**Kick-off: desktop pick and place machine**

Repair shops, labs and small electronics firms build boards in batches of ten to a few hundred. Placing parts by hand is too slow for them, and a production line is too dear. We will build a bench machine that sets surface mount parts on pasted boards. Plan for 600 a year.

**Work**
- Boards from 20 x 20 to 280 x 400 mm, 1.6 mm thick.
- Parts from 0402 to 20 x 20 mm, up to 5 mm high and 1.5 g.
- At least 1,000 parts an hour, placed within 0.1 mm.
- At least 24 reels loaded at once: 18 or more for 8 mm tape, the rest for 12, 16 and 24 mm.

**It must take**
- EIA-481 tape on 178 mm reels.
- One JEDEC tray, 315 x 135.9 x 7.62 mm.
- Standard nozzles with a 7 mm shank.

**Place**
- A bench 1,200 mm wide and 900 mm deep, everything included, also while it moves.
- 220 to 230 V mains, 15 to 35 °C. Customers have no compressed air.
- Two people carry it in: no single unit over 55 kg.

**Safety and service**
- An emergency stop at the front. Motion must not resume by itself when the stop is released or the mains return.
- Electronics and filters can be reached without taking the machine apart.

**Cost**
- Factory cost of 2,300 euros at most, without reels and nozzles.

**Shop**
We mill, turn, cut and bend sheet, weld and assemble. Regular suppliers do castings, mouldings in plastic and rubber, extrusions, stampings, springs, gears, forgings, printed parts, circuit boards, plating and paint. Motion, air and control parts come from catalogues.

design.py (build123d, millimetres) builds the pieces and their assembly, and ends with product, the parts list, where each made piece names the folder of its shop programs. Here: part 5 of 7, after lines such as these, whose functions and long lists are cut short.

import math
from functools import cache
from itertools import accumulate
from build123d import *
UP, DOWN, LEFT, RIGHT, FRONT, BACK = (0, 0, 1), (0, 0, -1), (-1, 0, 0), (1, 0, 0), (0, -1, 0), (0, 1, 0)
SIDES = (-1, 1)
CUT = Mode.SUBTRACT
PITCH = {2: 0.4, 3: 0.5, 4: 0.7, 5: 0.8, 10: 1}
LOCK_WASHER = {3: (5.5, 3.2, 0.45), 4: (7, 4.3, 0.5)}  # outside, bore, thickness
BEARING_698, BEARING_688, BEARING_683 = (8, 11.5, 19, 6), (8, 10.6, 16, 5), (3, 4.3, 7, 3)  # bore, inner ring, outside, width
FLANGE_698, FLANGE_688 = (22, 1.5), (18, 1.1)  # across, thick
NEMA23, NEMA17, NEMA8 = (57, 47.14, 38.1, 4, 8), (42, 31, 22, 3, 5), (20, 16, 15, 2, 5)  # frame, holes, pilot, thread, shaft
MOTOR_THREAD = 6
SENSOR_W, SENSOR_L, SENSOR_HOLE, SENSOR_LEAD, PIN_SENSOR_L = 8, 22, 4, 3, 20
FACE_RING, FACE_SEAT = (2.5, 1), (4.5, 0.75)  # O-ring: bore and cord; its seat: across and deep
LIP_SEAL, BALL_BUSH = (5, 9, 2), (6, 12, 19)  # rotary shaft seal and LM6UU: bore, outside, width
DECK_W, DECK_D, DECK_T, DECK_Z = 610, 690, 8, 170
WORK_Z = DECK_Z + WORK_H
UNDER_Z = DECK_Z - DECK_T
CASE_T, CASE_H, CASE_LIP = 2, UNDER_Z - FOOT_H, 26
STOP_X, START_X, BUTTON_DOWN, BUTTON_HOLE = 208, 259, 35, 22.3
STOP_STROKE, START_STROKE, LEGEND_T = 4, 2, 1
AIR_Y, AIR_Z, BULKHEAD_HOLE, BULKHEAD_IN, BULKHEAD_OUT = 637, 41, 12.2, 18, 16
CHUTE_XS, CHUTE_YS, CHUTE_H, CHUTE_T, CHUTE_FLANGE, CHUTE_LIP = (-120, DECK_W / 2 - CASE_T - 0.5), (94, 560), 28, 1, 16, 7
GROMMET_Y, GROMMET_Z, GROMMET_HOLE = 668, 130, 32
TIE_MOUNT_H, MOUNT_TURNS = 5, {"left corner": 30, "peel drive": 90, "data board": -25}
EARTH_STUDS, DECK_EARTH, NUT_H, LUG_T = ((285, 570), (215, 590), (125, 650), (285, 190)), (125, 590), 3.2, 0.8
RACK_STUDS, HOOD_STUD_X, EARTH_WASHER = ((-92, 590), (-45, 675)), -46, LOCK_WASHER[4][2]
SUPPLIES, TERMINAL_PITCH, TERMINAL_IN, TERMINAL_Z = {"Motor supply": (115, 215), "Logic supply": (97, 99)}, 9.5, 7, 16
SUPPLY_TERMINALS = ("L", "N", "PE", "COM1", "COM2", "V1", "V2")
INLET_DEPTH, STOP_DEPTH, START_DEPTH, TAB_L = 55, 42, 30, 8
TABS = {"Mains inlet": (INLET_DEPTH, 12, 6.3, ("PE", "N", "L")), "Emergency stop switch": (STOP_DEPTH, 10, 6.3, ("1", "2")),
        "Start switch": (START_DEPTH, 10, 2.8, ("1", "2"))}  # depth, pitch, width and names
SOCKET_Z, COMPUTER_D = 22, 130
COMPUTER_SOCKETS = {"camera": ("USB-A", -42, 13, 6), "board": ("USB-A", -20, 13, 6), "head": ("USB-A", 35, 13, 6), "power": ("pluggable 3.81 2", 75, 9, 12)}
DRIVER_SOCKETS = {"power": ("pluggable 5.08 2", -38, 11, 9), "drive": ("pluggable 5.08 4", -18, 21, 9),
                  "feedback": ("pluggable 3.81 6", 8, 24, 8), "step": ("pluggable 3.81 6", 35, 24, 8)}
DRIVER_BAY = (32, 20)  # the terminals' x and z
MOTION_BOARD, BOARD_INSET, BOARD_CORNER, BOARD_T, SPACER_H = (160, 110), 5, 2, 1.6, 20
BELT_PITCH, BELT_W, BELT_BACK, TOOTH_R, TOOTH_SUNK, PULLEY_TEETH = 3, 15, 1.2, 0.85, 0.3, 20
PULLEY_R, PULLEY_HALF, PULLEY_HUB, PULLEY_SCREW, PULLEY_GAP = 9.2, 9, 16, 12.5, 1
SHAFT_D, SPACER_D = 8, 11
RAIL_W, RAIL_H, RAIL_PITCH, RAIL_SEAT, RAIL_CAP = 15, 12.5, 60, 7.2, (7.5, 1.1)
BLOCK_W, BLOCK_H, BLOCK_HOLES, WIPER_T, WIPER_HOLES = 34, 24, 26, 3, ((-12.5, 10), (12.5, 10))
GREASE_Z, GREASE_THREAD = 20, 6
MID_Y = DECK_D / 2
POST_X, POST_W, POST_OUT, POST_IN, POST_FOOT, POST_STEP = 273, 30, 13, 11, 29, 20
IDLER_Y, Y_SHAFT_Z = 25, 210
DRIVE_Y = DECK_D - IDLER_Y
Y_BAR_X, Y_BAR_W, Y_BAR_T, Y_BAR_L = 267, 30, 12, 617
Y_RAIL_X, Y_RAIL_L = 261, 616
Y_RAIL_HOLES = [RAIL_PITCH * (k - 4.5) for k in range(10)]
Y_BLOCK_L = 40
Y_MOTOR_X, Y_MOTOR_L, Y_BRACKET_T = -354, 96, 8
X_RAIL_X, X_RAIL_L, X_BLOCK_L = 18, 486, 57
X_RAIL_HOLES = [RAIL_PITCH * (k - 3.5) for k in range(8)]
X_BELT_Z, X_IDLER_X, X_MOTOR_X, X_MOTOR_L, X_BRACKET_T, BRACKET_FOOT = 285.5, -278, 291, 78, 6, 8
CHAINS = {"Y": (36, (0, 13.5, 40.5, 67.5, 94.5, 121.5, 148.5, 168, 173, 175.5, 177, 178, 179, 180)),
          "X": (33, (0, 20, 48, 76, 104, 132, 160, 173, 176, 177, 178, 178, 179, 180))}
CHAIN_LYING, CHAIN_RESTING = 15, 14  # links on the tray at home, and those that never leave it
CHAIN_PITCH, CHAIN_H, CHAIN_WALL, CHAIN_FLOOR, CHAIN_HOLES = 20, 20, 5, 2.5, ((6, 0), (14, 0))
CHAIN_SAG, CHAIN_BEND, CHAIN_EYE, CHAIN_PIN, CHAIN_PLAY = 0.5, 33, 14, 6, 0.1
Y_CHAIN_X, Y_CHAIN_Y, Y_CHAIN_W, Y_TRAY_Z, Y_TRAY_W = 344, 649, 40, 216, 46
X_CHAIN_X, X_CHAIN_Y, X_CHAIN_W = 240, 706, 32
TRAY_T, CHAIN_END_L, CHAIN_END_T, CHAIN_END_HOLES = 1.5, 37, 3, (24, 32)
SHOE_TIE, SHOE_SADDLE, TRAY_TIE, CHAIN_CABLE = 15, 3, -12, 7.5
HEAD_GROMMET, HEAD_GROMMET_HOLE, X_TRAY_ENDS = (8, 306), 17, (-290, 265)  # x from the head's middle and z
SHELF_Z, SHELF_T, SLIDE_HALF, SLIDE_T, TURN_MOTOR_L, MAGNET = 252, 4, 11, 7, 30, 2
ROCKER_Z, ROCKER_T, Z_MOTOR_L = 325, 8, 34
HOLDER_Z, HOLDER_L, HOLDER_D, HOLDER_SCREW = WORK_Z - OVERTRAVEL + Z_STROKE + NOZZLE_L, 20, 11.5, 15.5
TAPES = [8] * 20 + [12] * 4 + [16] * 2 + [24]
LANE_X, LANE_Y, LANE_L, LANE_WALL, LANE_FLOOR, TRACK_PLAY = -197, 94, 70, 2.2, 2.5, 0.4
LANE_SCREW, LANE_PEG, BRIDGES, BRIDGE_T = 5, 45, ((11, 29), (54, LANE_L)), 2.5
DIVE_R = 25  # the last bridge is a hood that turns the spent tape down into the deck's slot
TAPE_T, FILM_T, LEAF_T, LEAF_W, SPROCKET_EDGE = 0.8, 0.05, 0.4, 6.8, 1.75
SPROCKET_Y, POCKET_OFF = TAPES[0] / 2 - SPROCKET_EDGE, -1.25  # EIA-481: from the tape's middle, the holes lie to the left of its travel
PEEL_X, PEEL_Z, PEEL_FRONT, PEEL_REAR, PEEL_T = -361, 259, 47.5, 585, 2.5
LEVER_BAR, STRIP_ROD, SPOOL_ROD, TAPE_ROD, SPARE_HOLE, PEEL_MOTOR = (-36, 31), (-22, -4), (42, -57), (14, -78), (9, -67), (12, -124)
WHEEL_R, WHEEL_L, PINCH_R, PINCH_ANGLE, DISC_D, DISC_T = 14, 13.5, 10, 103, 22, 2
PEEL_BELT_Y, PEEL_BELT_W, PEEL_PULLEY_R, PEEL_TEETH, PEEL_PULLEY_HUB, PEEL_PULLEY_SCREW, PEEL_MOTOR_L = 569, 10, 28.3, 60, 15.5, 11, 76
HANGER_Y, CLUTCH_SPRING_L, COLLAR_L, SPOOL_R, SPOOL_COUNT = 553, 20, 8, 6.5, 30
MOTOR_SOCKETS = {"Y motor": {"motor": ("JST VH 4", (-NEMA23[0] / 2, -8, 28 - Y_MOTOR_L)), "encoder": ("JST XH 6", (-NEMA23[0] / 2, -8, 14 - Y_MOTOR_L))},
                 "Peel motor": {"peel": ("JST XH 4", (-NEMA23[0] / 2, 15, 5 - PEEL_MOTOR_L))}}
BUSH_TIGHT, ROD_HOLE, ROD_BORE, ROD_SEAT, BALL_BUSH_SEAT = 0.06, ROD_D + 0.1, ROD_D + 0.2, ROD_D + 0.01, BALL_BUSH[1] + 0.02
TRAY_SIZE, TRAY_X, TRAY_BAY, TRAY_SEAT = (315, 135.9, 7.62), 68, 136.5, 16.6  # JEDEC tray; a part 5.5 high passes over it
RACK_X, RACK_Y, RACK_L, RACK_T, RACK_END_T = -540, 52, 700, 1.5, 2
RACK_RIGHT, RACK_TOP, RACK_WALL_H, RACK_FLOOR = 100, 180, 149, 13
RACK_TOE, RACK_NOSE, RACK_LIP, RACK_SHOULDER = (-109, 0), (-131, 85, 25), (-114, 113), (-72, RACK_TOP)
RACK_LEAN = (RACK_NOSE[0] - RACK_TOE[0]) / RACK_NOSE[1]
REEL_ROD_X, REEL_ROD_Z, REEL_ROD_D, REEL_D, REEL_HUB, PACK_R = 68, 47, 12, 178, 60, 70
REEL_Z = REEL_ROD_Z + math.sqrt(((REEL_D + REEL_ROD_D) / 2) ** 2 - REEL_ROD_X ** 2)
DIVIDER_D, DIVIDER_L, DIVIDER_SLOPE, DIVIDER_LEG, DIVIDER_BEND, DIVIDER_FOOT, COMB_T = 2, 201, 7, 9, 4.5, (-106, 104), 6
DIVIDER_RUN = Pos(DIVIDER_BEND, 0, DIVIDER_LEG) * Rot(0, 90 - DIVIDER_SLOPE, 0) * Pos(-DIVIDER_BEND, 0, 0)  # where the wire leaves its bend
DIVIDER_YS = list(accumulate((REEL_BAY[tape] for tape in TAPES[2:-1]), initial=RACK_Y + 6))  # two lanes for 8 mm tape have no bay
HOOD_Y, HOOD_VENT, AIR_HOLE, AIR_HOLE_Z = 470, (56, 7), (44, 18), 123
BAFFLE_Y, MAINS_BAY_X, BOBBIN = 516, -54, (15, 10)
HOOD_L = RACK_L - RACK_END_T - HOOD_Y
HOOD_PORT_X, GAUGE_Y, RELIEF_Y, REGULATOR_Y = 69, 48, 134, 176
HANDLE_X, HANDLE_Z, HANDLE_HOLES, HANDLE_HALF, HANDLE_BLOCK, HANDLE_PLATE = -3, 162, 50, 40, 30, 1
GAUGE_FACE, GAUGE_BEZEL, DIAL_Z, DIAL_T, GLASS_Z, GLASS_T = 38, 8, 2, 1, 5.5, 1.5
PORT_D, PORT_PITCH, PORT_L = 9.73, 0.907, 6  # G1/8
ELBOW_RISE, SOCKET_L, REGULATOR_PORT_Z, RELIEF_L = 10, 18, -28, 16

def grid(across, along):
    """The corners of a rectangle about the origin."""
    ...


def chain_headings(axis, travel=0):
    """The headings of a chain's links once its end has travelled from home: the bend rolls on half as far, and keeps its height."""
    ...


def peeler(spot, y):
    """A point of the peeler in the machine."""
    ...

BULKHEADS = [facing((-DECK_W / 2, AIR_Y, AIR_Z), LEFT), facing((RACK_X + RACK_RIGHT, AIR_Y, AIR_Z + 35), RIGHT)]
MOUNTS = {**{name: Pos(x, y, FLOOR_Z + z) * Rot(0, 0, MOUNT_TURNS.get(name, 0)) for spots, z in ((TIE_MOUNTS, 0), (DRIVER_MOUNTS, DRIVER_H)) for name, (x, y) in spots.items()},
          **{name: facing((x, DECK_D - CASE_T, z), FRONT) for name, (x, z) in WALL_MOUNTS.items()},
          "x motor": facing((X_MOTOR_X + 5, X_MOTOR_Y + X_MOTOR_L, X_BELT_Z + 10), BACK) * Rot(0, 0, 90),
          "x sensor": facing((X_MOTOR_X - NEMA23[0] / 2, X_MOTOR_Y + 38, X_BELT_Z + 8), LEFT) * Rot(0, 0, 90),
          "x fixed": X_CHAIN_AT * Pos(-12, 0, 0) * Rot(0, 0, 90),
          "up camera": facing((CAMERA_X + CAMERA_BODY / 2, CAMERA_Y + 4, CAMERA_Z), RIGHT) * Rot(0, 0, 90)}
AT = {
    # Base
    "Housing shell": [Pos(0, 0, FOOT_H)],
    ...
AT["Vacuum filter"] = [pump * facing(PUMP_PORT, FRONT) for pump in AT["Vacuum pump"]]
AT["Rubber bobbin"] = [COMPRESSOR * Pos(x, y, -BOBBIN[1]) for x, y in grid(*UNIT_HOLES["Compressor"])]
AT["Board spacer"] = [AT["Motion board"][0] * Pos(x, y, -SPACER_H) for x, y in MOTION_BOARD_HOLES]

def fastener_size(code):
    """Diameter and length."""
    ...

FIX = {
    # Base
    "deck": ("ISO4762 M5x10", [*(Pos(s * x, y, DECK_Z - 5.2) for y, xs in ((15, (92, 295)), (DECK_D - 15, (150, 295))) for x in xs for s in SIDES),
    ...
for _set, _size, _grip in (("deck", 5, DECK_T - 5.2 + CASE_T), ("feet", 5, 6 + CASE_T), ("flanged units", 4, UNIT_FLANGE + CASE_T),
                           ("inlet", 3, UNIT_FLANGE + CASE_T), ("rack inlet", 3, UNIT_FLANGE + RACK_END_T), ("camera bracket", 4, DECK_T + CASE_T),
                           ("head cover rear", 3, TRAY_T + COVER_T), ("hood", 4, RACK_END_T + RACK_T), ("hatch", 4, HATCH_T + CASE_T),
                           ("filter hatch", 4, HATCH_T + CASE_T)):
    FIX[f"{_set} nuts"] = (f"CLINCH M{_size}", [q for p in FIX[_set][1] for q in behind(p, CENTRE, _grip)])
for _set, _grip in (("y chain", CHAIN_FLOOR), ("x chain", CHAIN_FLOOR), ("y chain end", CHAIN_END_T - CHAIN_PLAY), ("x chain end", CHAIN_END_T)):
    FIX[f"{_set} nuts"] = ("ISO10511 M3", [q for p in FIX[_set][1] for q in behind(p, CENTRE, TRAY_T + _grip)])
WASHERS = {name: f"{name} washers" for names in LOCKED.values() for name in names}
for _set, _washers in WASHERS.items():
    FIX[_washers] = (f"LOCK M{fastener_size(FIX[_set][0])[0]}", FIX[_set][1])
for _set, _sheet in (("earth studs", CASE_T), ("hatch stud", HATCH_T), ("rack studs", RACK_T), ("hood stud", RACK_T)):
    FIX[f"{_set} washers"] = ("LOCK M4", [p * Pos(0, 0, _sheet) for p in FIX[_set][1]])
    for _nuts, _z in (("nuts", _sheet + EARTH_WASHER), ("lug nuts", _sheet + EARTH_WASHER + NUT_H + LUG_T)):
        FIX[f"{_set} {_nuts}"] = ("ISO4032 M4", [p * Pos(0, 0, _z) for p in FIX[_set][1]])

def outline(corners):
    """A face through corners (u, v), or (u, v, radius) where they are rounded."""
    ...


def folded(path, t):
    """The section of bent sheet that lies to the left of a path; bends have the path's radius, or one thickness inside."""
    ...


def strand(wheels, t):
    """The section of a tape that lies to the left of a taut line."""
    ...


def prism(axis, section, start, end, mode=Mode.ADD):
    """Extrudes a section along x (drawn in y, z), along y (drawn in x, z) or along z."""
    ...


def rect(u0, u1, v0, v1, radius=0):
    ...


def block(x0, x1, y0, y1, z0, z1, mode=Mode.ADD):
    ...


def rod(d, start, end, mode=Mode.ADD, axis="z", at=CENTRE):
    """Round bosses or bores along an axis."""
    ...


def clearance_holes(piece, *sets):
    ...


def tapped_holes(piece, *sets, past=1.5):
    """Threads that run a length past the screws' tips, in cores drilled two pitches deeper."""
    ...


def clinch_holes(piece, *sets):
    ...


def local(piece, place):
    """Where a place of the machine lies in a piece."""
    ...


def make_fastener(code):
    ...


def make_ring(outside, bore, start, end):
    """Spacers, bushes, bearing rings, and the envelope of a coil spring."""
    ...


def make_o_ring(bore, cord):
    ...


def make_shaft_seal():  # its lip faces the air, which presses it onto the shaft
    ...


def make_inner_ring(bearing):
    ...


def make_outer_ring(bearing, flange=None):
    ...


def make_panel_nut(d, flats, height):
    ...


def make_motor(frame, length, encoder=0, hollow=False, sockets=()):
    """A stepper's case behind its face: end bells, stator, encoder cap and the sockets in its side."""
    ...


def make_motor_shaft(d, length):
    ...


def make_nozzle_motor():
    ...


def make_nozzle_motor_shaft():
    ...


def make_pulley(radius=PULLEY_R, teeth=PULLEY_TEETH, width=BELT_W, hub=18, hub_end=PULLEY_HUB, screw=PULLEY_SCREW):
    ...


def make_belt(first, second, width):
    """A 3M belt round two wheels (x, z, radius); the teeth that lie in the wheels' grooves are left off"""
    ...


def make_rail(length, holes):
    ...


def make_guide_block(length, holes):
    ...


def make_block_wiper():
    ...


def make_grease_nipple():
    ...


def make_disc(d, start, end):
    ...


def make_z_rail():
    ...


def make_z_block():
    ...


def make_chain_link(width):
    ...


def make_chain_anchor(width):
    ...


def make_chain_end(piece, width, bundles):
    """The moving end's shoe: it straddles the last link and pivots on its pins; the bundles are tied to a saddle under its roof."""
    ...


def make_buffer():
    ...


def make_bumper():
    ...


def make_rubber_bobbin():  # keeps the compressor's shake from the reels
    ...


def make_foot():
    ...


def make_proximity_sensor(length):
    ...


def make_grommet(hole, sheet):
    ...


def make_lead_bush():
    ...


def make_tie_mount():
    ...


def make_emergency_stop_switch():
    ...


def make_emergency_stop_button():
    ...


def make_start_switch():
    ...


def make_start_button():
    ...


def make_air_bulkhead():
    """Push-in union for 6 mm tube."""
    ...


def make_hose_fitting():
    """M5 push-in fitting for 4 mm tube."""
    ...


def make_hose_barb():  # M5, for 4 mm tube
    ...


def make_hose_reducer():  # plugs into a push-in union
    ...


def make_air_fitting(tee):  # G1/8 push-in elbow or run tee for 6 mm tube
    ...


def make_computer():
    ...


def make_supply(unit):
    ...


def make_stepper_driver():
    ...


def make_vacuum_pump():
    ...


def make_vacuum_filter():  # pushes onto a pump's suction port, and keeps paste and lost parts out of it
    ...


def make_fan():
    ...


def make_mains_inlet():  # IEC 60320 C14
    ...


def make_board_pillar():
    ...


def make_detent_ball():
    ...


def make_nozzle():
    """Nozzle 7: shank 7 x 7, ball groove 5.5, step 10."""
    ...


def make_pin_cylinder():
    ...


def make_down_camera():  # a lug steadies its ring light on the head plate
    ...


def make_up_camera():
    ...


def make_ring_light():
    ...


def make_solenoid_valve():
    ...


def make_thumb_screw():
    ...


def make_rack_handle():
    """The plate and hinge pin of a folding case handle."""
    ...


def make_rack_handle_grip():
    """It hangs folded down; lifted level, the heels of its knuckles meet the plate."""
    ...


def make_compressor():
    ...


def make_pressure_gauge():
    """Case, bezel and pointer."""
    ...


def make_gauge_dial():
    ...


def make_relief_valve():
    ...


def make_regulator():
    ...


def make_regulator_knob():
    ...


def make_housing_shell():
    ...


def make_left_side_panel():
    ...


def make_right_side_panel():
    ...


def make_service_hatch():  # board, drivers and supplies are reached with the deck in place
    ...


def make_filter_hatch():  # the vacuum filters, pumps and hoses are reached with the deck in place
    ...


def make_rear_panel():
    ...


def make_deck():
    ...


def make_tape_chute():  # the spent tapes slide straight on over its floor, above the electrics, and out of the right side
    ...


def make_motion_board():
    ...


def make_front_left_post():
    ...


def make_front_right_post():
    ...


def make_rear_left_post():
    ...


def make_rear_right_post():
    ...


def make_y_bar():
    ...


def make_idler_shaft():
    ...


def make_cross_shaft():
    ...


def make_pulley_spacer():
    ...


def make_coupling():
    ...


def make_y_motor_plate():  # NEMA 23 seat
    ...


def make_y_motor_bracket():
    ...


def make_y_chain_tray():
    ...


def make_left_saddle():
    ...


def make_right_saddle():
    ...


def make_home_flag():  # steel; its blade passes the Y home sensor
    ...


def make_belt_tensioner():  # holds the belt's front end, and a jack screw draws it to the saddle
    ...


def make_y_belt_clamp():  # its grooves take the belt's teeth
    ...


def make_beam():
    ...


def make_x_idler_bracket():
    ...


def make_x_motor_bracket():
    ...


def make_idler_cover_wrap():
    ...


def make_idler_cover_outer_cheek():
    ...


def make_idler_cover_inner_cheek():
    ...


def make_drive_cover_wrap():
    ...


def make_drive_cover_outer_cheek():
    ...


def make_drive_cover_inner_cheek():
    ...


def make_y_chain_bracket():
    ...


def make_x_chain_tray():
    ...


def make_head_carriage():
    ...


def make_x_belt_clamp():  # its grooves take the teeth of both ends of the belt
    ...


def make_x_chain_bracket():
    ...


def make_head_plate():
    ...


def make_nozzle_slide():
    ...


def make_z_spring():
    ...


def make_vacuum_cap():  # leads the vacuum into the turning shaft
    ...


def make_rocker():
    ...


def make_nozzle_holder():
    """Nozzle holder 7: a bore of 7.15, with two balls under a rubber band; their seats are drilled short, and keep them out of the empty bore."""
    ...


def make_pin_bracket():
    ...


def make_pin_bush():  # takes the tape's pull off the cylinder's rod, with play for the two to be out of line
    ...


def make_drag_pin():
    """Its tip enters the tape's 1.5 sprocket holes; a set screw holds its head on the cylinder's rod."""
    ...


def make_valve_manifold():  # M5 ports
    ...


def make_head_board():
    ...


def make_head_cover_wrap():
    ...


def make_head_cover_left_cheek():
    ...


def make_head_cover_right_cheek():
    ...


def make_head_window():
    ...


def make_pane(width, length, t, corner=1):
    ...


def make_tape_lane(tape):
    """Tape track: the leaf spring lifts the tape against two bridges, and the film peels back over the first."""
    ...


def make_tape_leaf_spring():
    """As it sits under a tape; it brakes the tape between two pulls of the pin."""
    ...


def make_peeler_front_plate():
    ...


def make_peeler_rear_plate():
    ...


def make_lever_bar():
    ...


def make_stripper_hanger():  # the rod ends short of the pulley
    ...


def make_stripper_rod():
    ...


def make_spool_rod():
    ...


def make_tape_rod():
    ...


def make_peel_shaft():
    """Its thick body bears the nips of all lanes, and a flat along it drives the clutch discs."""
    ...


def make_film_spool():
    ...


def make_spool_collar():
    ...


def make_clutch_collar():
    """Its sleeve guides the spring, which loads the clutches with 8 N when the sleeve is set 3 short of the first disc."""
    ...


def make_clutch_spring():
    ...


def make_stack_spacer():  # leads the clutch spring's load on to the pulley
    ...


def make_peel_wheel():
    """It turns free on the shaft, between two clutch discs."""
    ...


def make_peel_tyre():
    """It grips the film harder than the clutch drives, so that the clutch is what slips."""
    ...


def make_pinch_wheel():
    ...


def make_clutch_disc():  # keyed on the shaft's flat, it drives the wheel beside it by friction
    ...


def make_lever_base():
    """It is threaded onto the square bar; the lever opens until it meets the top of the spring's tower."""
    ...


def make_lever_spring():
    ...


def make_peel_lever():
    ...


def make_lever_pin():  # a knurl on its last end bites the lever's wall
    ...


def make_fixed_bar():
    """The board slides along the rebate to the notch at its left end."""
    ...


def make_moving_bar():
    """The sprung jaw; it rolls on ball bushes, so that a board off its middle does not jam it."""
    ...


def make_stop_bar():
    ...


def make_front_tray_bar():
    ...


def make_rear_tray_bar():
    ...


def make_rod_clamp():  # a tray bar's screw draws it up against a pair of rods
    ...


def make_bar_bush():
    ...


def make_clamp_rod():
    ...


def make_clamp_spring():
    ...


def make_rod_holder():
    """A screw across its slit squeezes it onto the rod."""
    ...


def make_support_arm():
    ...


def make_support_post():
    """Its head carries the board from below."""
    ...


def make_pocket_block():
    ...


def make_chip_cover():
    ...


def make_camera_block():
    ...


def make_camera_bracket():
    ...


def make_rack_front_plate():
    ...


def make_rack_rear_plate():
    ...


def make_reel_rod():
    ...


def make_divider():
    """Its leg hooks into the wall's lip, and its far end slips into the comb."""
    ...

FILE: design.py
def make_rack_wall():
    length, lip, low = RACK_L - 2 * RACK_END_T, DIVIDER_FOOT[0] + 7, RACK_FLOOR - 3
    with BuildPart() as part:
        prism("y", folded([(lip, RACK_LIP[1]), RACK_LIP, RACK_NOSE, (RACK_TOE[0] + RACK_LEAN * low, low)], RACK_T), 0, length)
        rod(DIVIDER_D + 0.8, RACK_LIP[1] - RACK_T, RACK_LIP[1], CUT, at=[(DIVIDER_FOOT[0], y - RACK_Y - RACK_END_T) for y in DIVIDER_YS])  # for the dividers' legs
    return part.part


def rack_wall_x(z):
    """The inner face of the wall's lower slope."""
    return RACK_TOE[0] + RACK_LEAN * z + RACK_T * math.hypot(1, RACK_LEAN) + 0.05


def make_rack_floor():
    with BuildPart() as part:
        prism("y", folded([(rack_wall_x(RACK_FLOOR), RACK_FLOOR), (RACK_RIGHT, RACK_FLOOR), (RACK_RIGHT, RACK_WALL_H)], RACK_T), 0, RACK_L - 2 * RACK_END_T)
        outlet = local("Rack floor", BULKHEADS[1])
        rod(BULKHEAD_HOLE, outlet.X - RACK_T, outlet.X, CUT, "x", [(outlet.Y, outlet.Z)])
        clearance_holes("Rack floor", "comb", "compressor")
        for d, (x, y) in (*((4, stud) for stud in RACK_STUDS), (10, (HOOD_PORT_X, HOOD_Y + REGULATOR_Y))):  # earth studs, and a drain under the filter bowl
            rod(d, RACK_FLOOR, RACK_FLOOR + RACK_T, CUT, at=[(x, y - RACK_END_T)])
    return part.part


def make_rack_partition():
    low, right = RACK_FLOOR + RACK_T, RACK_RIGHT - RACK_T
    with BuildPart() as part:
        prism("y", outline([(rack_wall_x(low), low), (right, low, 3), (right, 128), (rack_wall_x(low), 96), (rack_wall_x(70), 70)]), 0, RACK_T)
        rod(56, 0, RACK_T, axis="y", at=[(-34, 96), (26, 108)])
        clearance_holes("Rack partition", "reel rods")
    return part.part


def make_mains_baffle():  # keeps a hand under the hood's open front from the mains wires beside the compressor
    low, lip, top = RACK_FLOOR + RACK_T, RACK_LIP[1] - 4, RACK_LIP[1] - 1
    with BuildPart() as part:
        prism("y", outline([(rack_wall_x(low), low), (MAINS_BAY_X, low), (MAINS_BAY_X, top, 3), (-97, top, 1), (-97, lip, 1),
                            (-112, lip, 2), (-122, 90, 5), (rack_wall_x(70), 70)]), 0, RACK_T)
    return part.part


def make_divider_comb():
    own = AT["Divider comb"][0].inverse()
    with BuildPart() as part:
        block(-COMB_T, 0, 0, HOOD_Y + 20, -20, 0)
        with Locations(*[own * place * DIVIDER_RUN for place in AT["Divider"]]):
            rod(DIVIDER_D + 0.1, DIVIDER_L - 12, DIVIDER_L + COMB_T, CUT)
        tapped_holes("Divider comb", "comb", past=12)
    return part.part


def make_pump_hood():
    """Its foot is folded back under the vents, as a roof over the mains terminals."""
    bend, (left, top) = 2 * RACK_T, RACK_SHOULDER
    foot = (RACK_LIP[0] - 2, RACK_LIP[1])
    slope = math.degrees(math.atan2(top - foot[1], left - foot[0]))
    shoulder = (left - bend / math.tan(math.radians(slope)), top - bend)
    with BuildPart() as part:
        prism("y", folded([(RACK_RIGHT, RACK_WALL_H), (RACK_RIGHT, top), RACK_SHOULDER, foot, (MAINS_BAY_X, foot[1])], RACK_T), bend, HOOD_L - bend)
        prism("x", folded([(HOOD_L, RACK_WALL_H), (HOOD_L, top), (0, top), (0, RACK_WALL_H)], RACK_T), left + bend, RACK_RIGHT - bend - 1)
        prism("y", outline([(*foot, bend), (-68, foot[1], 4), (-52, RACK_WALL_H, 4), (RACK_RIGHT, RACK_WALL_H), (RACK_RIGHT, top - bend), shoulder]), 0, RACK_T)
        block(HANDLE_X - 34, HANDLE_X + 34, HOOD_L - RACK_T, HOOD_L, RACK_WALL_H, HANDLE_Z + 7, CUT)  # clears the handle's screws
        with Locations(Pos((foot[0] + left) / 2, HOOD_L / 2, (foot[1] + top) / 2) * Rot(0, -slope, 0)), GridLocations(1, 18, 1, 11):
            Box(*HOOD_VENT, 4 * RACK_T, mode=CUT)
        for d, spot in ((40.4, (HOOD_PORT_X, GAUGE_Y)), (BULKHEAD_HOLE, (HOOD_PORT_X, RELIEF_Y)), (30.4, (HOOD_PORT_X, REGULATOR_Y)), (16, (HOOD_PORT_X + 5, RELIEF_Y - 20))):
            rod(d, top - RACK_T, top, CUT, at=[spot])
        rod(4, HOOD_L - RACK_T, HOOD_L, CUT, "y", [(HOOD_STUD_X, HANDLE_Z)])  # earth stud
        clinch_holes("Pump hood", "hood")
    return part.part


# ======================================================================== the work
def make_tape_reel():
    """Reel 178, bore 13, for 8 mm tape."""
    with BuildPart() as part:
        rod(REEL_HUB, -5.6, 5.6, axis="y")
        for s in SIDES:
            rod(REEL_D, s * 4.4, s * 5.6, axis="y")
        rod(13, -6, 6, CUT, "y")
        with Locations(Plane.XZ), PolarLocations(7.1, 3):  # key slots to 20.2
            Box(6, 2, 12, mode=CUT)
    return part.part


def make_carrier_tape():
    """From its pack over the tape rod and through the lane, down into the chute and out of the side."""
    rod_x, _, rod_z = peeler(TAPE_ROD, 0)
    under, floor = WORK_Z - TAPE_T, UNDER_Z - CHUTE_H + CHUTE_T
    path = [(RACK_X, REEL_Z + PACK_R - TAPE_T - 0.2, 0), (rod_x, rod_z + SHAFT_D / 2 + 20, 20), (LANE_X + BRIDGES[0][0], under - 40, -40),
            (LANE_X + BRIDGES[1][0], WORK_Z - DIVE_R, TAPE_T - DIVE_R), (-50, floor + 60, 60), (CHUTE_XS[1], floor - 40, -40), (CHUTE_XS[1] + 30, floor - 11, 0)]
    with BuildPart() as part:
        prism("y", strand([(x - RACK_X, z - REEL_Z, r) for x, z, r in path], TAPE_T), -TAPES[0] / 2, TAPES[0] / 2)
        rod(2 * PACK_R, -TAPES[0] / 2, TAPES[0] / 2, axis="y")
        rod(REEL_HUB, -TAPES[0], TAPES[0], CUT, "y")
        rod(1.5, under - REEL_Z, WORK_Z - REEL_Z, CUT, at=[(LANE_X - RACK_X + x, SPROCKET_Y) for x in range(BRIDGES[0][1] + 3, BRIDGES[1][0], 4)])
    return part.part


def make_cover_film():
    """Back over the first bridge, under the Y bar and the spool, and through the nip."""
    spool_x, _, spool_z = peeler(SPOOL_ROD, 0)
    top, bar = WORK_Z + BRIDGE_T + FILM_T, DECK_Z + POST_STEP
    path = [(LANE_X + BRIDGES[0][1], top, 0), (LANE_X + BRIDGES[0][0], top - 10, 10), (Y_BAR_W / 2 - Y_BAR_X, bar + 9.9, -10), (-Y_BAR_W / 2 - Y_BAR_X, bar + 9.9, -10),
            (spool_x, spool_z, -SPOOL_R), (PEEL_X, PEEL_Z, WHEEL_R + FILM_T), (PEEL_X - WHEEL_R - 2, WORK_Z - 4, 0)]
    with BuildPart() as part:
        prism("y", strand([(x - PEEL_X, z - PEEL_Z, r) for x, z, r in path], FILM_T), -4, 1.4)
    return part.part


def make_ic_tray():
    """JEDEC tray, 18 x 8 pockets."""
    length, width, height = TRAY_SIZE
    with BuildPart() as part:
        prism("z", rect(-length / 2, length / 2, -width / 2, width / 2, 2), 0, height)
        block(-161.3, 161.3, -46, 46, 2.5, 5)  # end tabs
        with GridLocations(17, 16, 18, 8):
            block(-7, 7, -6.5, 6.5, height - 3, height, CUT)
    return part.part


# ======================================================================== names of copies
FASTENER_NAMES = {"ISO4762": "Cap screw", "ISO7380": "Button screw", "ISO4026": "Set screw", "ISO2338": "Dowel pin", "CLINCH": "Clinch nut",
                  "DIN1469": "Grooved pin", "STUD": "Earth stud", "ISO4032": "Nut", "LOCK": "Lock washer", "ISO10642": "Countersunk screw", "ISO10511": "Lock nut"}


def fastener_name(code):
    return f"{FASTENER_NAMES[code.split()[0]]} {code.split()[1]}"


def copies(piece, shape):
    return [place * shape for place in AT[piece]]


def fasteners(code):
    d, _ = fastener_size(code)
    return [place * Pos(0, 0, LOCK_WASHER[d][2] if name in WASHERS else 0) * make_fastener(code) for name, (kind, places) in FIX.items() if kind == code for place in places]


def named(*items):
    """The copies' names of pieces (AT), of sets of fasteners (FIX) and of single copies."""
    names = []
    for item in items:
        if item in AT:
            names += [f"{item}-{k + 1}" for k in range(len(AT[item]))]
        elif item in FIX:
            code, places = FIX[item]
            before = sum(len(FIX[other][1]) for other in list(FIX)[:list(FIX).index(item)] if FIX[other][0] == code)
            names += [f"{fastener_name(code)}-{before + k + 1}" for k in range(len(places))]
        else:
            names.append(item)
    return names


def put(way, travel, *items):
    return {"put": named(*items), "from": [round(v, 5) for v in way], "travel": travel}


def first(*items):
    return {"put": named(*items)}


def group(name, *steps):
    return {"group": name, "steps": list(steps)}


def way_of(place, local_way=UP):
    return tuple(round(v, 5) + 0.0 for v in (place * Pos(local_way)).position - place.position)


def fasten(*sets, only=slice(None)):
    """The steps that put in sets of fasteners, one for each way."""
    steps = []
    for name in sets:
        code, places = FIX[name]
        if name in WASHERS:
            steps += fasten(WASHERS[name])
        each = list(zip(named(name), map(way_of, places)))[only]
        travel = int(code.partition("x")[2] or 0) + 6
        steps += [put(way, travel, *[copy for copy, w in each if w == way]) for way in dict.fromkeys(w for _, w in each)]
    return steps


def made(material, finish, *pieces, **more):
    return {piece: {"folder": piece.lower().replace(" ", "_"), "material": material, "finish": finish, **more} for piece in pieces}


def bought(name, material, finish, grams, *threads, **more):
    return {"bought": name, "material": material, "finish": finish, "grams": grams, **({"threads": list(threads)} if threads else {}), **more}

def thread(d, start, end, pitch=None, male=False):
    return {"male": male, "d": d, "pitch": pitch or PITCH[d], "from": list(start), "to": list(end)}


def threads(d, spots, start, end, **more):
    """Threads along z."""
    return [thread(d, (x, y, start), (x, y, end), **more) for x, y in spots]


def port_thread(place):
    return thread(PORT_D, place.position, (place * Pos(0, 0, -PORT_L - 2)).position, PORT_PITCH)


def motor(piece, name, frame, grams, shaft_grams, *more):
    return {piece: bought(name, "steel", "black paint", grams, *threads(frame[3], grid(frame[1], frame[1]), 0, -MOTOR_THREAD), *more),
            f"{piece} shaft": bought(name, "steel", "steel", shaft_grams)}


def guide_block(name, grams, length, holes):
    ends = [thread(2, (x, s * (length / 2 - WIPER_T), z), (x, s * (length / 2 - WIPER_T - 5), z)) for s in SIDES for x, z in WIPER_HOLES]
    ports = [thread(4, (0, s * (length / 2 - WIPER_T), GREASE_Z), (0, s * (length / 2 - WIPER_T - GREASE_THREAD), GREASE_Z)) for s in SIDES]
    return bought(name, "steel", "steel", grams, *threads(4, holes, BLOCK_H, BLOCK_H - 6), *ends, *ports)


def joint(name, kind, on, at, axis, span=None, **more):
    """A joint that moves the body of its own name."""
    return {"name": name, "type": kind, "on": on, "moves": name, "at": list(at.position if isinstance(at, Location) else at), "axis": list(axis),
            **({"range": list(span)} if span else {}), **more}


def rolling_links(axis):
    """The bodies of the links that leave the tray, by their place in the chain."""
    return {k: f"{axis.lower()} link {k + 1}" for k in range(CHAIN_RESTING, CHAINS[axis][0])}


def chain_bends(axis, travel=0):
    """The angle from each rolling link to the one before it."""
    headings = chain_headings(axis, travel)
    return {body: headings[k] - headings[k - 1] for k, body in rolling_links(axis).items()}


def chain_joints(axis, tray):
    links, bends, places = rolling_links(axis), chain_bends(axis), AT[f"{axis} chain link"]
    return [joint(body, "hinge", links.get(k - 1, tray), places[k], way_of(places[k], FRONT), (-CHAIN_SAG * (k >= CHAIN_LYING) - bends[body], CHAIN_BEND - bends[body]), limp=True)
            for k, body in links.items()]


def axis_at(axis, value):
    """An axis and the links that roll with it; the last link follows its shoe."""
    home, bends = chain_bends(axis), chain_bends(axis, -value)
    return {f"{axis.lower()} axis": round(value, 3), **{body: round(bends[body] - home[body], 3) for body in [*home][:-1]}}


def traverse(start, finish, seconds):
    """The head's way between two places of its axes, a link's length at a time, with an easy start and stop."""
    count = math.ceil(math.dist(start, finish) / CHAIN_PITCH)
    times = [math.acos(1 - 2 * k / count) / math.pi * seconds for k in range(count + 1)]
    places = [Vector(start) + (Vector(finish) - start) * k / count for k in range(1, count + 1)]
    return [{"move": {**axis_at("X", place.X), **axis_at("Y", place.Y)}, "seconds": round(after - before, 3), "steady": True}
            for place, before, after in zip(places, times, times[1:])]


def stroke(name, value, *between):
    """A joint goes out and comes back."""
    return [{"move": move, "seconds": 0.2} for move in ({name: value}, *between, {name: 0})]


def spot(piece, point, k=0):
    return list((AT[piece][k] * Pos(point)).position)


def end(piece, by, point, out=UP, k=0):
    """A harness end; point and way are the piece's own."""
    row = BACK if out[0] else RIGHT
    return {"on": f"{piece}-{k + 1}", "by": by, "at": spot(piece, point, k), "out": list(way_of(AT[piece][k], out)), "row": list(way_of(AT[piece][k], row))}


def contacts(piece, by, pins, out, k=0):
    """An end with a terminal on each of its named pins."""
    return {**end(piece, by, sum(map(Vector, pins.values()), Vector()) / len(pins), out, k), "pins": {pin: spot(piece, point, k) for pin, point in pins.items()}}


def forks(unit, *pins):
    middle, y = (len(SUPPLY_TERMINALS) - 1) / 2, TERMINAL_IN - SUPPLIES[unit][1] / 2
    return {**contacts(unit, "fork", {pin: ((SUPPLY_TERMINALS.index(pin) - middle) * TERMINAL_PITCH, y, TERMINAL_Z) for pin in pins}, FRONT), "row": list(UP)}


def spades(piece, *pins, k=0):
    depth, pitch, width, names = TABS[piece]
    return contacts(piece, f"spade {width}", {pin: ((names.index(pin) - (len(names) - 1) / 2) * pitch, 0, -depth - TAB_L) for pin in pins or names}, DOWN, k)


def lug(name, k, out, sheet=CASE_T):
    """A ring between the nuts of an earth stud in a sheet, or under the head of an earth screw."""
    code, places = FIX[name]
    z = sheet + EARTH_WASHER + NUT_H if code.startswith("STUD") else -LUG_T
    return {"on": named(name)[k], "by": "ring M4", "at": list((places[k] * Pos(0, 0, z)).position), "out": list(out), "row": list(way_of(places[k]))}


def plug(ref, board="Motion board", **more):
    return {"board": f"{board}-1", "ref": ref, "keyed": "label", **more}


def computer_end(name):
    by, x, *_ = COMPUTER_SOCKETS[name]
    return end("Computer", by, (x, -COMPUTER_D / 2, SOCKET_Z), FRONT)


def driver_ends(k, *names):
    return {name: {**end("Stepper driver", DRIVER_SOCKETS[name][0], (DRIVER_BAY[0], DRIVER_SOCKETS[name][1], DRIVER_BAY[1]), k=k), "row": list(BACK), "keyed": "coding pin"}
            for name in names}


def motor_ends(piece):
    return {name: end(piece, kind, mouth, RIGHT if mouth[0] > 0 else LEFT) for name, (kind, mouth) in MOTOR_SOCKETS[piece].items()}


def elbow_end(k, piece="Air elbow"):
    return end(piece, "fitting", (SOCKET_L, 0, ELBOW_RISE), RIGHT, k)


def tie(piece, point, along, k=0):
    return {"tie": f"{piece}-{k + 1}", "at": spot(piece, point, k), "along": list(way_of(AT[piece][k], along))}


def mounts(*names):
    return [f"Tie mount-{list(MOUNTS).index(name) + 1}" for name in names]


def mount_ties(lift, *names):
    """Ties on their mounts; lift: half the bundle."""
    return {name: tie("Tie mount", (0, 0, TIE_MOUNT_H + lift), FRONT, list(MOUNTS).index(name)) for name in names}


def y_chain_ties(side, lift):
    """A bundle is tied to the tray, and to the shoe's saddle."""
    return {"fixed": tie("Y chain tray", (side * CHAIN_CABLE, Y_CHAIN_Y - TRAY_TIE - MID_Y, CHAIN_FLOOR + lift), FRONT),
            "moving": tie("Y chain end", (SHOE_TIE, -side * CHAIN_CABLE, SHOE_SADDLE - lift), LEFT)}


def later(step, places):
    """Ends or holds that are connected or closed at a later step."""
    return {name: {**place, "after": step} for name, place in places.items()}


def breakout(point, along):
    return {"at": list(point), "along": list(along)}


PHASES = (("A+", "black"), ("A-", "green"), ("B+", "red"), ("B-", "blue"))
HEAD_CORES = (("+36V_HEAD", "brown", 0.5), ("+36V_HEAD", "pink", 0.5), ("RS485_A", "green", 0.03), ("GND", "white", 0.5), ("GND", "grey", 0.5), ("RS485_B", "yellow", 0.03))
MAINS = {"L": "brown", "N": "blue", "PE": "green-yellow"}
THIN_HOSE = {"kind": "blue PU hose 4x2.5", "d": 4}


def phase_wires(axis, start, finish, size, amps):
    return [[f"{axis}_{net}", f"{start}.{pin}", f"{finish}.{pin}", f"{size} {colour}", amps] for pin, (net, colour) in enumerate(PHASES, 1)]


def servo_cables(kind):
    """The ready-made motor and encoder cables that come with a closed-loop stepper and its driver."""
    return [{"kind": f"{size} {kind}", "d": d, "from": start, "to": finish, "amps": amps}
            for size, d, start, finish, amps in (("4x0.5", 5.4, "motor", "drive", 4), ("6x0.14 screened", 4.6, "encoder", "feedback", 0.1))]


def step_cable(start, finish):
    """A driver's ready-made signal cable: 5 V, pulse, direction, enable, alarm and ground on pins 1 to 6 at both ends."""
    return {"kind": "6x0.14 screened cable", "d": 4.6, "from": start, "to": finish, "amps": 0.02}


def pair(start, finish, nets, size, amps):
    """The red and the black wire of a load."""
    return [[net, f"{start}.{pin}", f"{finish}.{pin}", f"{size} {colour}", amps] for pin, (net, colour) in enumerate(zip(nets, ("red", "black")), 1)]


def sensor_cable(start, finish, kind="cable"):
    """The ready-made cable of a proximity sensor: brown 12 V, blue 0 V and the black signal, on pins 1 to 3 of its plug."""
    return {"kind": f"3x0.14 {kind}", "d": 3, "from": start, "to": finish, "amps": 0.02}


def usb_cable(start, finish, amps, kind="USB cable"):
    return {"kind": kind, "d": 4, "from": start, "to": finish, "amps": amps}


def mains_wires(start, finish, nets, amps):
    return [[net, f"{start}.{net}", f"{finish}.{net}", f"0.75 mm2 {MAINS[net]}", *[amps] * (net != "PE")] for net in nets]


def earth_wire(start, finish):
    return ["PE", start, finish, f"1 mm2 {MAINS['PE']}"]


def hose(name, after, start, finish, *run, kind="white PU hose 6x4", d=6):
    """A harness of one hose; run: its length, and the points that it is led by."""
    return {"name": name, "after": after, "ends": {"from": start, "to": finish}, "runs": [["from", *run, "to"]], "cables": [{"kind": kind, "d": d, "from": "from", "to": "to"}]}


def flow(inlet, outlet, bar, bore):
    return {"of": "air", "bar": bar, "in": inlet, "out": outlet, "bore": bore}


def spring(piece, k, length, start, end):
    place = AT[piece][k]
    return {"copy": f"{piece}-{k + 1}", "from": [start, list(place.position)], "to": [end, list((place * Pos(0, 0, length)).position)]}


if __name__ == "__main__":
    assembly = Compound(children=[
        *copies("Housing shell", make_housing_shell()),  # Housing shell
        *copies("Left side panel", make_left_side_panel()),  # Left side panel
        *copies("Right side panel", make_right_side_panel()),  # Right side panel
        *copies("Service hatch", make_service_hatch()),  # Service hatch
        *copies("Rear panel", make_rear_panel()),  # Rear panel
        *copies("Filter hatch", make_filter_hatch()),  # Filter hatch
        *copies("Foot", make_foot()),  # Foot
        *copies("Deck", make_deck()),  # Deck
        *copies("Tape chute", make_tape_chute()),  # Tape chute
        *copies("Stop legend plate", make_ring(60, BUTTON_HOLE, 0, LEGEND_T)),  # Stop legend plate
        *copies("Emergency stop switch", make_emergency_stop_switch()),  # Emergency stop switch
        *copies("Emergency stop button", make_emergency_stop_button()),  # Emergency stop button
        *copies("Start switch", make_start_switch()),  # Start switch
        *copies("Start button", make_start_button()),  # Start button
        *copies("Switch nut", make_panel_nut(22, 26, 5)),  # Switch nut
        *copies("Air bulkhead", make_air_bulkhead()),  # Air bulkhead
        *copies("Hose reducer", make_hose_reducer()),  # Hose reducer
        *copies("Bulkhead nut", make_panel_nut(12, 17, 4)),  # Bulkhead nut
        *copies("Computer", make_computer()),  # Computer
        *copies("Motor supply", make_supply("Motor supply")),  # Motor supply
        *copies("Logic supply", make_supply("Logic supply")),  # Logic supply
        *copies("Stepper driver", make_stepper_driver()),  # Stepper driver
        *copies("Vacuum pump", make_vacuum_pump()),  # Vacuum pump
        *copies("Vacuum filter", make_vacuum_filter()),  # Vacuum filter
        *copies("Motion board", make_motion_board()),  # Motion board
        *copies("Board spacer", make_panel_nut(3, 5.5, SPACER_H)),  # Board spacer
        *copies("Grommet", make_grommet(GROMMET_HOLE, CASE_T)),  # Grommet
        *copies("Tie mount", make_tie_mount()),  # Tie mount
        *copies("Fan", make_fan()),  # Fan
        *copies("Mains inlet", make_mains_inlet()),  # Mains inlet

        *copies("Front left post", make_front_left_post()),  # Front left post
        *copies("Front right post", make_front_right_post()),  # Front right post
        *copies("Rear left post", make_rear_left_post()),  # Rear left post
        *copies("Rear right post", make_rear_right_post()),  # Rear right post
        *copies("Y bar", make_y_bar()),  # Y bar
        *copies("Y rail", make_rail(Y_RAIL_L, Y_RAIL_HOLES)),  # Y rail
        *copies("Y block", make_guide_block(Y_BLOCK_L, grid(BLOCK_HOLES, 0)[::2])),  # Y block
        *copies("Y block wiper", make_block_wiper()),  # Y block wiper
        *copies("Grease nipple", make_grease_nipple()),  # Grease nipple
        *copies("Rail cap", make_disc(RAIL_CAP[0] + BUSH_TIGHT, -RAIL_CAP[1], 0)),  # Rail cap
        *copies("Buffer", make_buffer()),  # Buffer
        *copies("Bumper", make_bumper()),  # Bumper
        *copies("Shaft bearing outer ring", make_outer_ring(BEARING_698, FLANGE_698)),  # Shaft bearing outer ring
        *copies("Shaft bearing inner ring", make_inner_ring(BEARING_698)),  # Shaft bearing inner ring
        *copies("Idler shaft", make_idler_shaft()),  # Idler shaft
        *copies("Cross shaft", make_cross_shaft()),  # Cross shaft
        *copies("Pulley spacer", make_pulley_spacer()),  # Pulley spacer
        *copies("Pulley", make_pulley()),  # Pulley
        *copies("Y belt", make_belt((0, 0, PULLEY_R), (DRIVE_Y - IDLER_Y, 0, PULLEY_R), BELT_W)),  # Y belt
        *copies("Coupling", make_coupling()),  # Coupling
        *copies("Y motor plate", make_y_motor_plate()),  # Y motor plate
        *copies("Y motor bracket", make_y_motor_bracket()),  # Y motor bracket
        *copies("Y motor", make_motor(NEMA23, Y_MOTOR_L, 22, sockets=MOTOR_SOCKETS["Y motor"].values())),  # Y motor
        *copies("Y motor shaft", make_motor_shaft(SHAFT_D, 21)),  # Y motor shaft
        *copies("Y chain tray", make_y_chain_tray()),  # Y chain tray
        *copies("Y chain anchor", make_chain_anchor(Y_CHAIN_W)),  # Y chain anchor
        *copies("Y chain link", make_chain_link(Y_CHAIN_W)),  # Y chain link
        *copies("Y chain end", make_chain_end("Y chain end", Y_CHAIN_W, 2)),  # Y chain end
        *copies("Proximity sensor", make_proximity_sensor(SENSOR_L)),  # Proximity sensor

        *copies("Left saddle", make_left_saddle()),  # Left saddle
        *copies("Right saddle", make_right_saddle()),  # Right saddle
        *copies("Home flag", make_home_flag()),  # Home flag
        *copies("Belt tensioner", make_belt_tensioner()),  # Belt tensioner
        *copies("Y belt clamp", make_y_belt_clamp()),  # Y belt clamp
        *copies("Beam", make_beam()),  # Beam
        *copies("X rail", make_rail(X_RAIL_L, X_RAIL_HOLES)),  # X rail
        *copies("X block", make_guide_block(X_BLOCK_L, grid(BLOCK_HOLES, BLOCK_HOLES))),  # X block
        *copies("X block wiper", make_block_wiper()),  # X block wiper
        *copies("X idler bracket", make_x_idler_bracket()),  # X idler bracket
        *copies("X motor bracket", make_x_motor_bracket()),  # X motor bracket
        *copies("X motor", make_motor(NEMA23, X_MOTOR_L, 22)),  # X motor
        *copies("X motor shaft", make_motor_shaft(SHAFT_D, 21)),  # X motor shaft
        *copies("X belt", make_belt((0, 0, PULLEY_R), (X_MOTOR_X - X_IDLER_X, 0, PULLEY_R), BELT_W)),  # X belt
        *copies("Idler cover wrap", make_idler_cover_wrap()),  # Idler cover wrap
        *copies("Idler cover outer cheek", make_idler_cover_outer_cheek()),  # Idler cover outer cheek
        *copies("Idler cover inner cheek", make_idler_cover_inner_cheek()),  # Idler cover inner cheek
        *copies("Drive cover wrap", make_drive_cover_wrap()),  # Drive cover wrap
        *copies("Drive cover outer cheek", make_drive_cover_outer_cheek()),  # Drive cover outer cheek
        *copies("Drive cover inner cheek", make_drive_cover_inner_cheek()),  # Drive cover inner cheek
        *copies("Y chain bracket", make_y_chain_bracket()),  # Y chain bracket
        *copies("X chain tray", make_x_chain_tray()),  # X chain tray
        *copies("X chain anchor", make_chain_anchor(X_CHAIN_W)),  # X chain anchor
        *copies("X chain link", make_chain_link(X_CHAIN_W)),  # X chain link
        *copies("X chain end", make_chain_end("X chain end", X_CHAIN_W, 1)),  # X chain end

        *copies("Head carriage", make_head_carriage()),  # Head carriage
        *copies("X belt clamp", make_x_belt_clamp()),  # X belt clamp
        *copies("X chain bracket", make_x_chain_bracket()),  # X chain bracket
        *copies("Head grommet", make_grommet(HEAD_GROMMET_HOLE, TRAY_T)),  # Head grommet
        *copies("Lead bush", make_lead_bush()),  # Lead bush
        *copies("Head plate", make_head_plate()),  # Head plate
        *copies("Z rail", make_z_rail()),  # Z rail
        *copies("Z block", make_z_block()),  # Z block
        *copies("Nozzle slide", make_nozzle_slide()),  # Nozzle slide
        *copies("Z spring", make_z_spring()),  # Z spring
        *copies("Z motor", make_motor(NEMA17, Z_MOTOR_L)),  # Z motor
        *copies("Z motor shaft", make_motor_shaft(NEMA17[4], 18)),  # Z motor shaft
        *copies("Rocker", make_rocker()),  # Rocker
        *copies("Rocker roller outer ring", make_outer_ring(BEARING_683)),  # Rocker roller outer ring
        *copies("Rocker roller inner ring", make_inner_ring(BEARING_683)),  # Rocker roller inner ring
        *copies("Nozzle motor", make_nozzle_motor()),  # Nozzle motor
        *copies("Nozzle motor shaft", make_nozzle_motor_shaft()),  # Nozzle motor shaft
        *copies("Vacuum cap", make_vacuum_cap()),  # Vacuum cap
        *copies("Shaft seal", make_shaft_seal()),  # Shaft seal
        *copies("Face seal", make_o_ring(*FACE_RING)),  # Face seal
        *copies("Slide magnet", make_disc(MAGNET, 0, MAGNET)),  # Slide magnet
        *copies("Nozzle holder", make_nozzle_holder()),  # Nozzle holder
        *copies("Detent ball", make_detent_ball()),  # Detent ball
        *copies("Detent band", make_ring(HOLDER_D + 2.4, HOLDER_D - 0.3, -3, 3)),  # Detent band
        *copies("Nozzle", make_nozzle()),  # Nozzle
        *copies("Pin bracket", make_pin_bracket()),  # Pin bracket
        *copies("Pin bush", make_pin_bush()),  # Pin bush
        *copies("Pin cylinder", make_pin_cylinder()),  # Pin cylinder
        *copies("Pin cylinder rod", make_disc(3, -11.8, 16)),  # Pin cylinder rod
        *copies("Cylinder nut", make_panel_nut(10, 12, 3)),  # Cylinder nut
        *copies("Drag pin", make_drag_pin()),  # Drag pin
        *copies("Pin sensor", make_proximity_sensor(PIN_SENSOR_L)),  # Pin sensor
        *copies("Down camera", make_down_camera()),  # Down camera
        *copies("Valve manifold", make_valve_manifold()),  # Valve manifold
        *copies("Solenoid valve", make_solenoid_valve()),  # Solenoid valve
        *copies("Hose fitting", make_hose_fitting()),  # Hose fitting
        *copies("Hose barb", make_hose_barb()),  # Hose barb
        *copies("Board pillar", make_board_pillar()),  # Board pillar
        *copies("Head board", make_head_board()),  # Head board
        *copies("Head cover wrap", make_head_cover_wrap()),  # Head cover wrap
        *copies("Head cover left cheek", make_head_cover_left_cheek()),  # Head cover left cheek
        *copies("Head cover right cheek", make_head_cover_right_cheek()),  # Head cover right cheek
        *copies("Head window", make_head_window()),  # Head window

        *copies("Tape lane 8", make_tape_lane(8)),  # Tape lane 8
        *copies("Tape lane 12", make_tape_lane(12)),  # Tape lane 12
        *copies("Tape lane 16", make_tape_lane(16)),  # Tape lane 16
        *copies("Tape lane 24", make_tape_lane(24)),  # Tape lane 24
        *copies("Tape leaf spring", make_tape_leaf_spring()),  # Tape leaf spring
        *copies("Peeler front plate", make_peeler_front_plate()),  # Peeler front plate
        *copies("Peeler rear plate", make_peeler_rear_plate()),  # Peeler rear plate
        *copies("Lever bar", make_lever_bar()),  # Lever bar
        *copies("Stripper rod", make_stripper_rod()),  # Stripper rod
        *copies("Stripper hanger", make_stripper_hanger()),  # Stripper hanger
        *copies("Spool rod", make_spool_rod()),  # Spool rod
        *copies("Tape rod", make_tape_rod()),  # Tape rod
        *copies("Film spool", make_film_spool()),  # Film spool
        *copies("Spool collar", make_spool_collar()),  # Spool collar
        *copies("Peel shaft", make_peel_shaft()),  # Peel shaft
        *copies("Peel bearing outer ring", make_outer_ring(BEARING_688, FLANGE_688)),  # Peel bearing outer ring
        *copies("Peel bearing inner ring", make_inner_ring(BEARING_688)),  # Peel bearing inner ring
        *copies("Peel wheel", make_peel_wheel()),  # Peel wheel
        *copies("Peel tyre", make_peel_tyre()),  # Peel tyre
        *copies("Clutch disc", make_clutch_disc()),  # Clutch disc
        *copies("Stack spacer", make_stack_spacer()),  # Stack spacer
        *copies("Clutch spring", make_clutch_spring()),  # Clutch spring
        *copies("Clutch collar", make_clutch_collar()),  # Clutch collar
        *copies("Peel pulley", make_pulley(PEEL_PULLEY_R, PEEL_TEETH, PEEL_BELT_W, 20, PEEL_PULLEY_HUB, PEEL_PULLEY_SCREW)),  # Peel pulley
        *copies("Peel belt", make_belt((0, 0, PEEL_PULLEY_R), (*PEEL_MOTOR, PULLEY_R), PEEL_BELT_W)),  # Peel belt
        *copies("Peel motor", make_motor(NEMA23, PEEL_MOTOR_L, sockets=MOTOR_SOCKETS["Peel motor"].values())),  # Peel motor
        *copies("Peel motor shaft", make_motor_shaft(SHAFT_D, 35)),  # Peel motor shaft
        *copies("Lever base", make_lever_base()),  # Lever base
        *copies("Peel lever", make_peel_lever()),  # Peel lever
        *copies("Lever spring", make_lever_spring()),  # Lever spring
        *copies("Pinch wheel", make_pinch_wheel()),  # Pinch wheel
        *copies("Lever pin", make_lever_pin()),  # Lever pin

        *copies("Fixed bar", make_fixed_bar()),  # Fixed bar
        *copies("Moving bar", make_moving_bar()),  # Moving bar
        *copies("Stop bar", make_stop_bar()),  # Stop bar
        *copies("Front tray bar", make_front_tray_bar()),  # Front tray bar
        *copies("Rear tray bar", make_rear_tray_bar()),  # Rear tray bar
        *copies("Bar bush", make_bar_bush()),  # Bar bush
        *copies("Ball bush", make_ring(BALL_BUSH[1], BALL_BUSH[0], 0, BALL_BUSH[2])),  # Ball bush
        *copies("Rod clamp", make_rod_clamp()),  # Rod clamp
        *copies("Clamp rod", make_clamp_rod()),  # Clamp rod
        *copies("Clamp spring", make_clamp_spring()),  # Clamp spring
        *copies("Rod holder", make_rod_holder()),  # Rod holder
        *copies("Support arm", make_support_arm()),  # Support arm
        *copies("Support post", make_support_post()),  # Support post
        *copies("Thumb screw", make_thumb_screw()),  # Thumb screw
        *copies("Pocket block", make_pocket_block()),  # Pocket block
        *copies("Calibration chip", make_pane(7, 7, 1)),  # Calibration chip
        *copies("Chip cover", make_chip_cover()),  # Chip cover
        *copies("Camera block", make_camera_block()),  # Camera block
        *copies("Ring light", make_ring_light()),  # Ring light
        *copies("Camera window", make_disc(33.8, 2, 4)),  # Camera window
        *copies("Camera bracket", make_camera_bracket()),  # Camera bracket
        *copies("Up camera", make_up_camera()),  # Up camera

        *copies("Rack front plate", make_rack_front_plate()),  # Rack front plate
        *copies("Rack rear plate", make_rack_rear_plate()),  # Rack rear plate
        *copies("Rack wall", make_rack_wall()),  # Rack wall
        *copies("Rack floor", make_rack_floor()),  # Rack floor
        *copies("Rack partition", make_rack_partition()),  # Rack partition
        *copies("Mains baffle", make_mains_baffle()),  # Mains baffle
        *copies("Reel rod", make_reel_rod()),  # Reel rod
        *copies("Divider", make_divider()),  # Divider
        *copies("Divider comb", make_divider_comb()),  # Divider comb
        *copies("Rack handle", make_rack_handle()),  # Rack handle
        *copies("Rack handle grip", make_rack_handle_grip()),  # Rack handle grip
        *copies("Pump hood", make_pump_hood()),  # Pump hood
        *copies("Compressor", make_compressor()),  # Compressor
        *copies("Rubber bobbin", make_rubber_bobbin()),  # Rubber bobbin
        *copies("Air tee", make_air_fitting(tee=True)),  # Air tee
        *copies("Air elbow", make_air_fitting(tee=False)),  # Air elbow
        *copies("Pressure gauge", make_pressure_gauge()),  # Pressure gauge
        *copies("Gauge dial", make_gauge_dial()),  # Gauge dial
        *copies("Gauge glass", make_disc(GAUGE_FACE + 2, 0, GLASS_T)),  # Gauge glass
        *copies("Gauge nut", make_panel_nut(40, 46, 5)),  # Gauge nut
        *copies("Relief valve", make_relief_valve()),  # Relief valve
        *copies("Regulator", make_regulator()),  # Regulator
        *copies("Regulator knob", make_regulator_knob()),  # Regulator knob
        *copies("Regulator nut", make_ring(34, 30, 0, 4)),  # Regulator nut

        *copies("Tape reel", make_tape_reel()),  # Tape reel
        *copies("Carrier tape", make_carrier_tape()),  # Carrier tape
        *copies("Cover film", make_cover_film()),  # Cover film
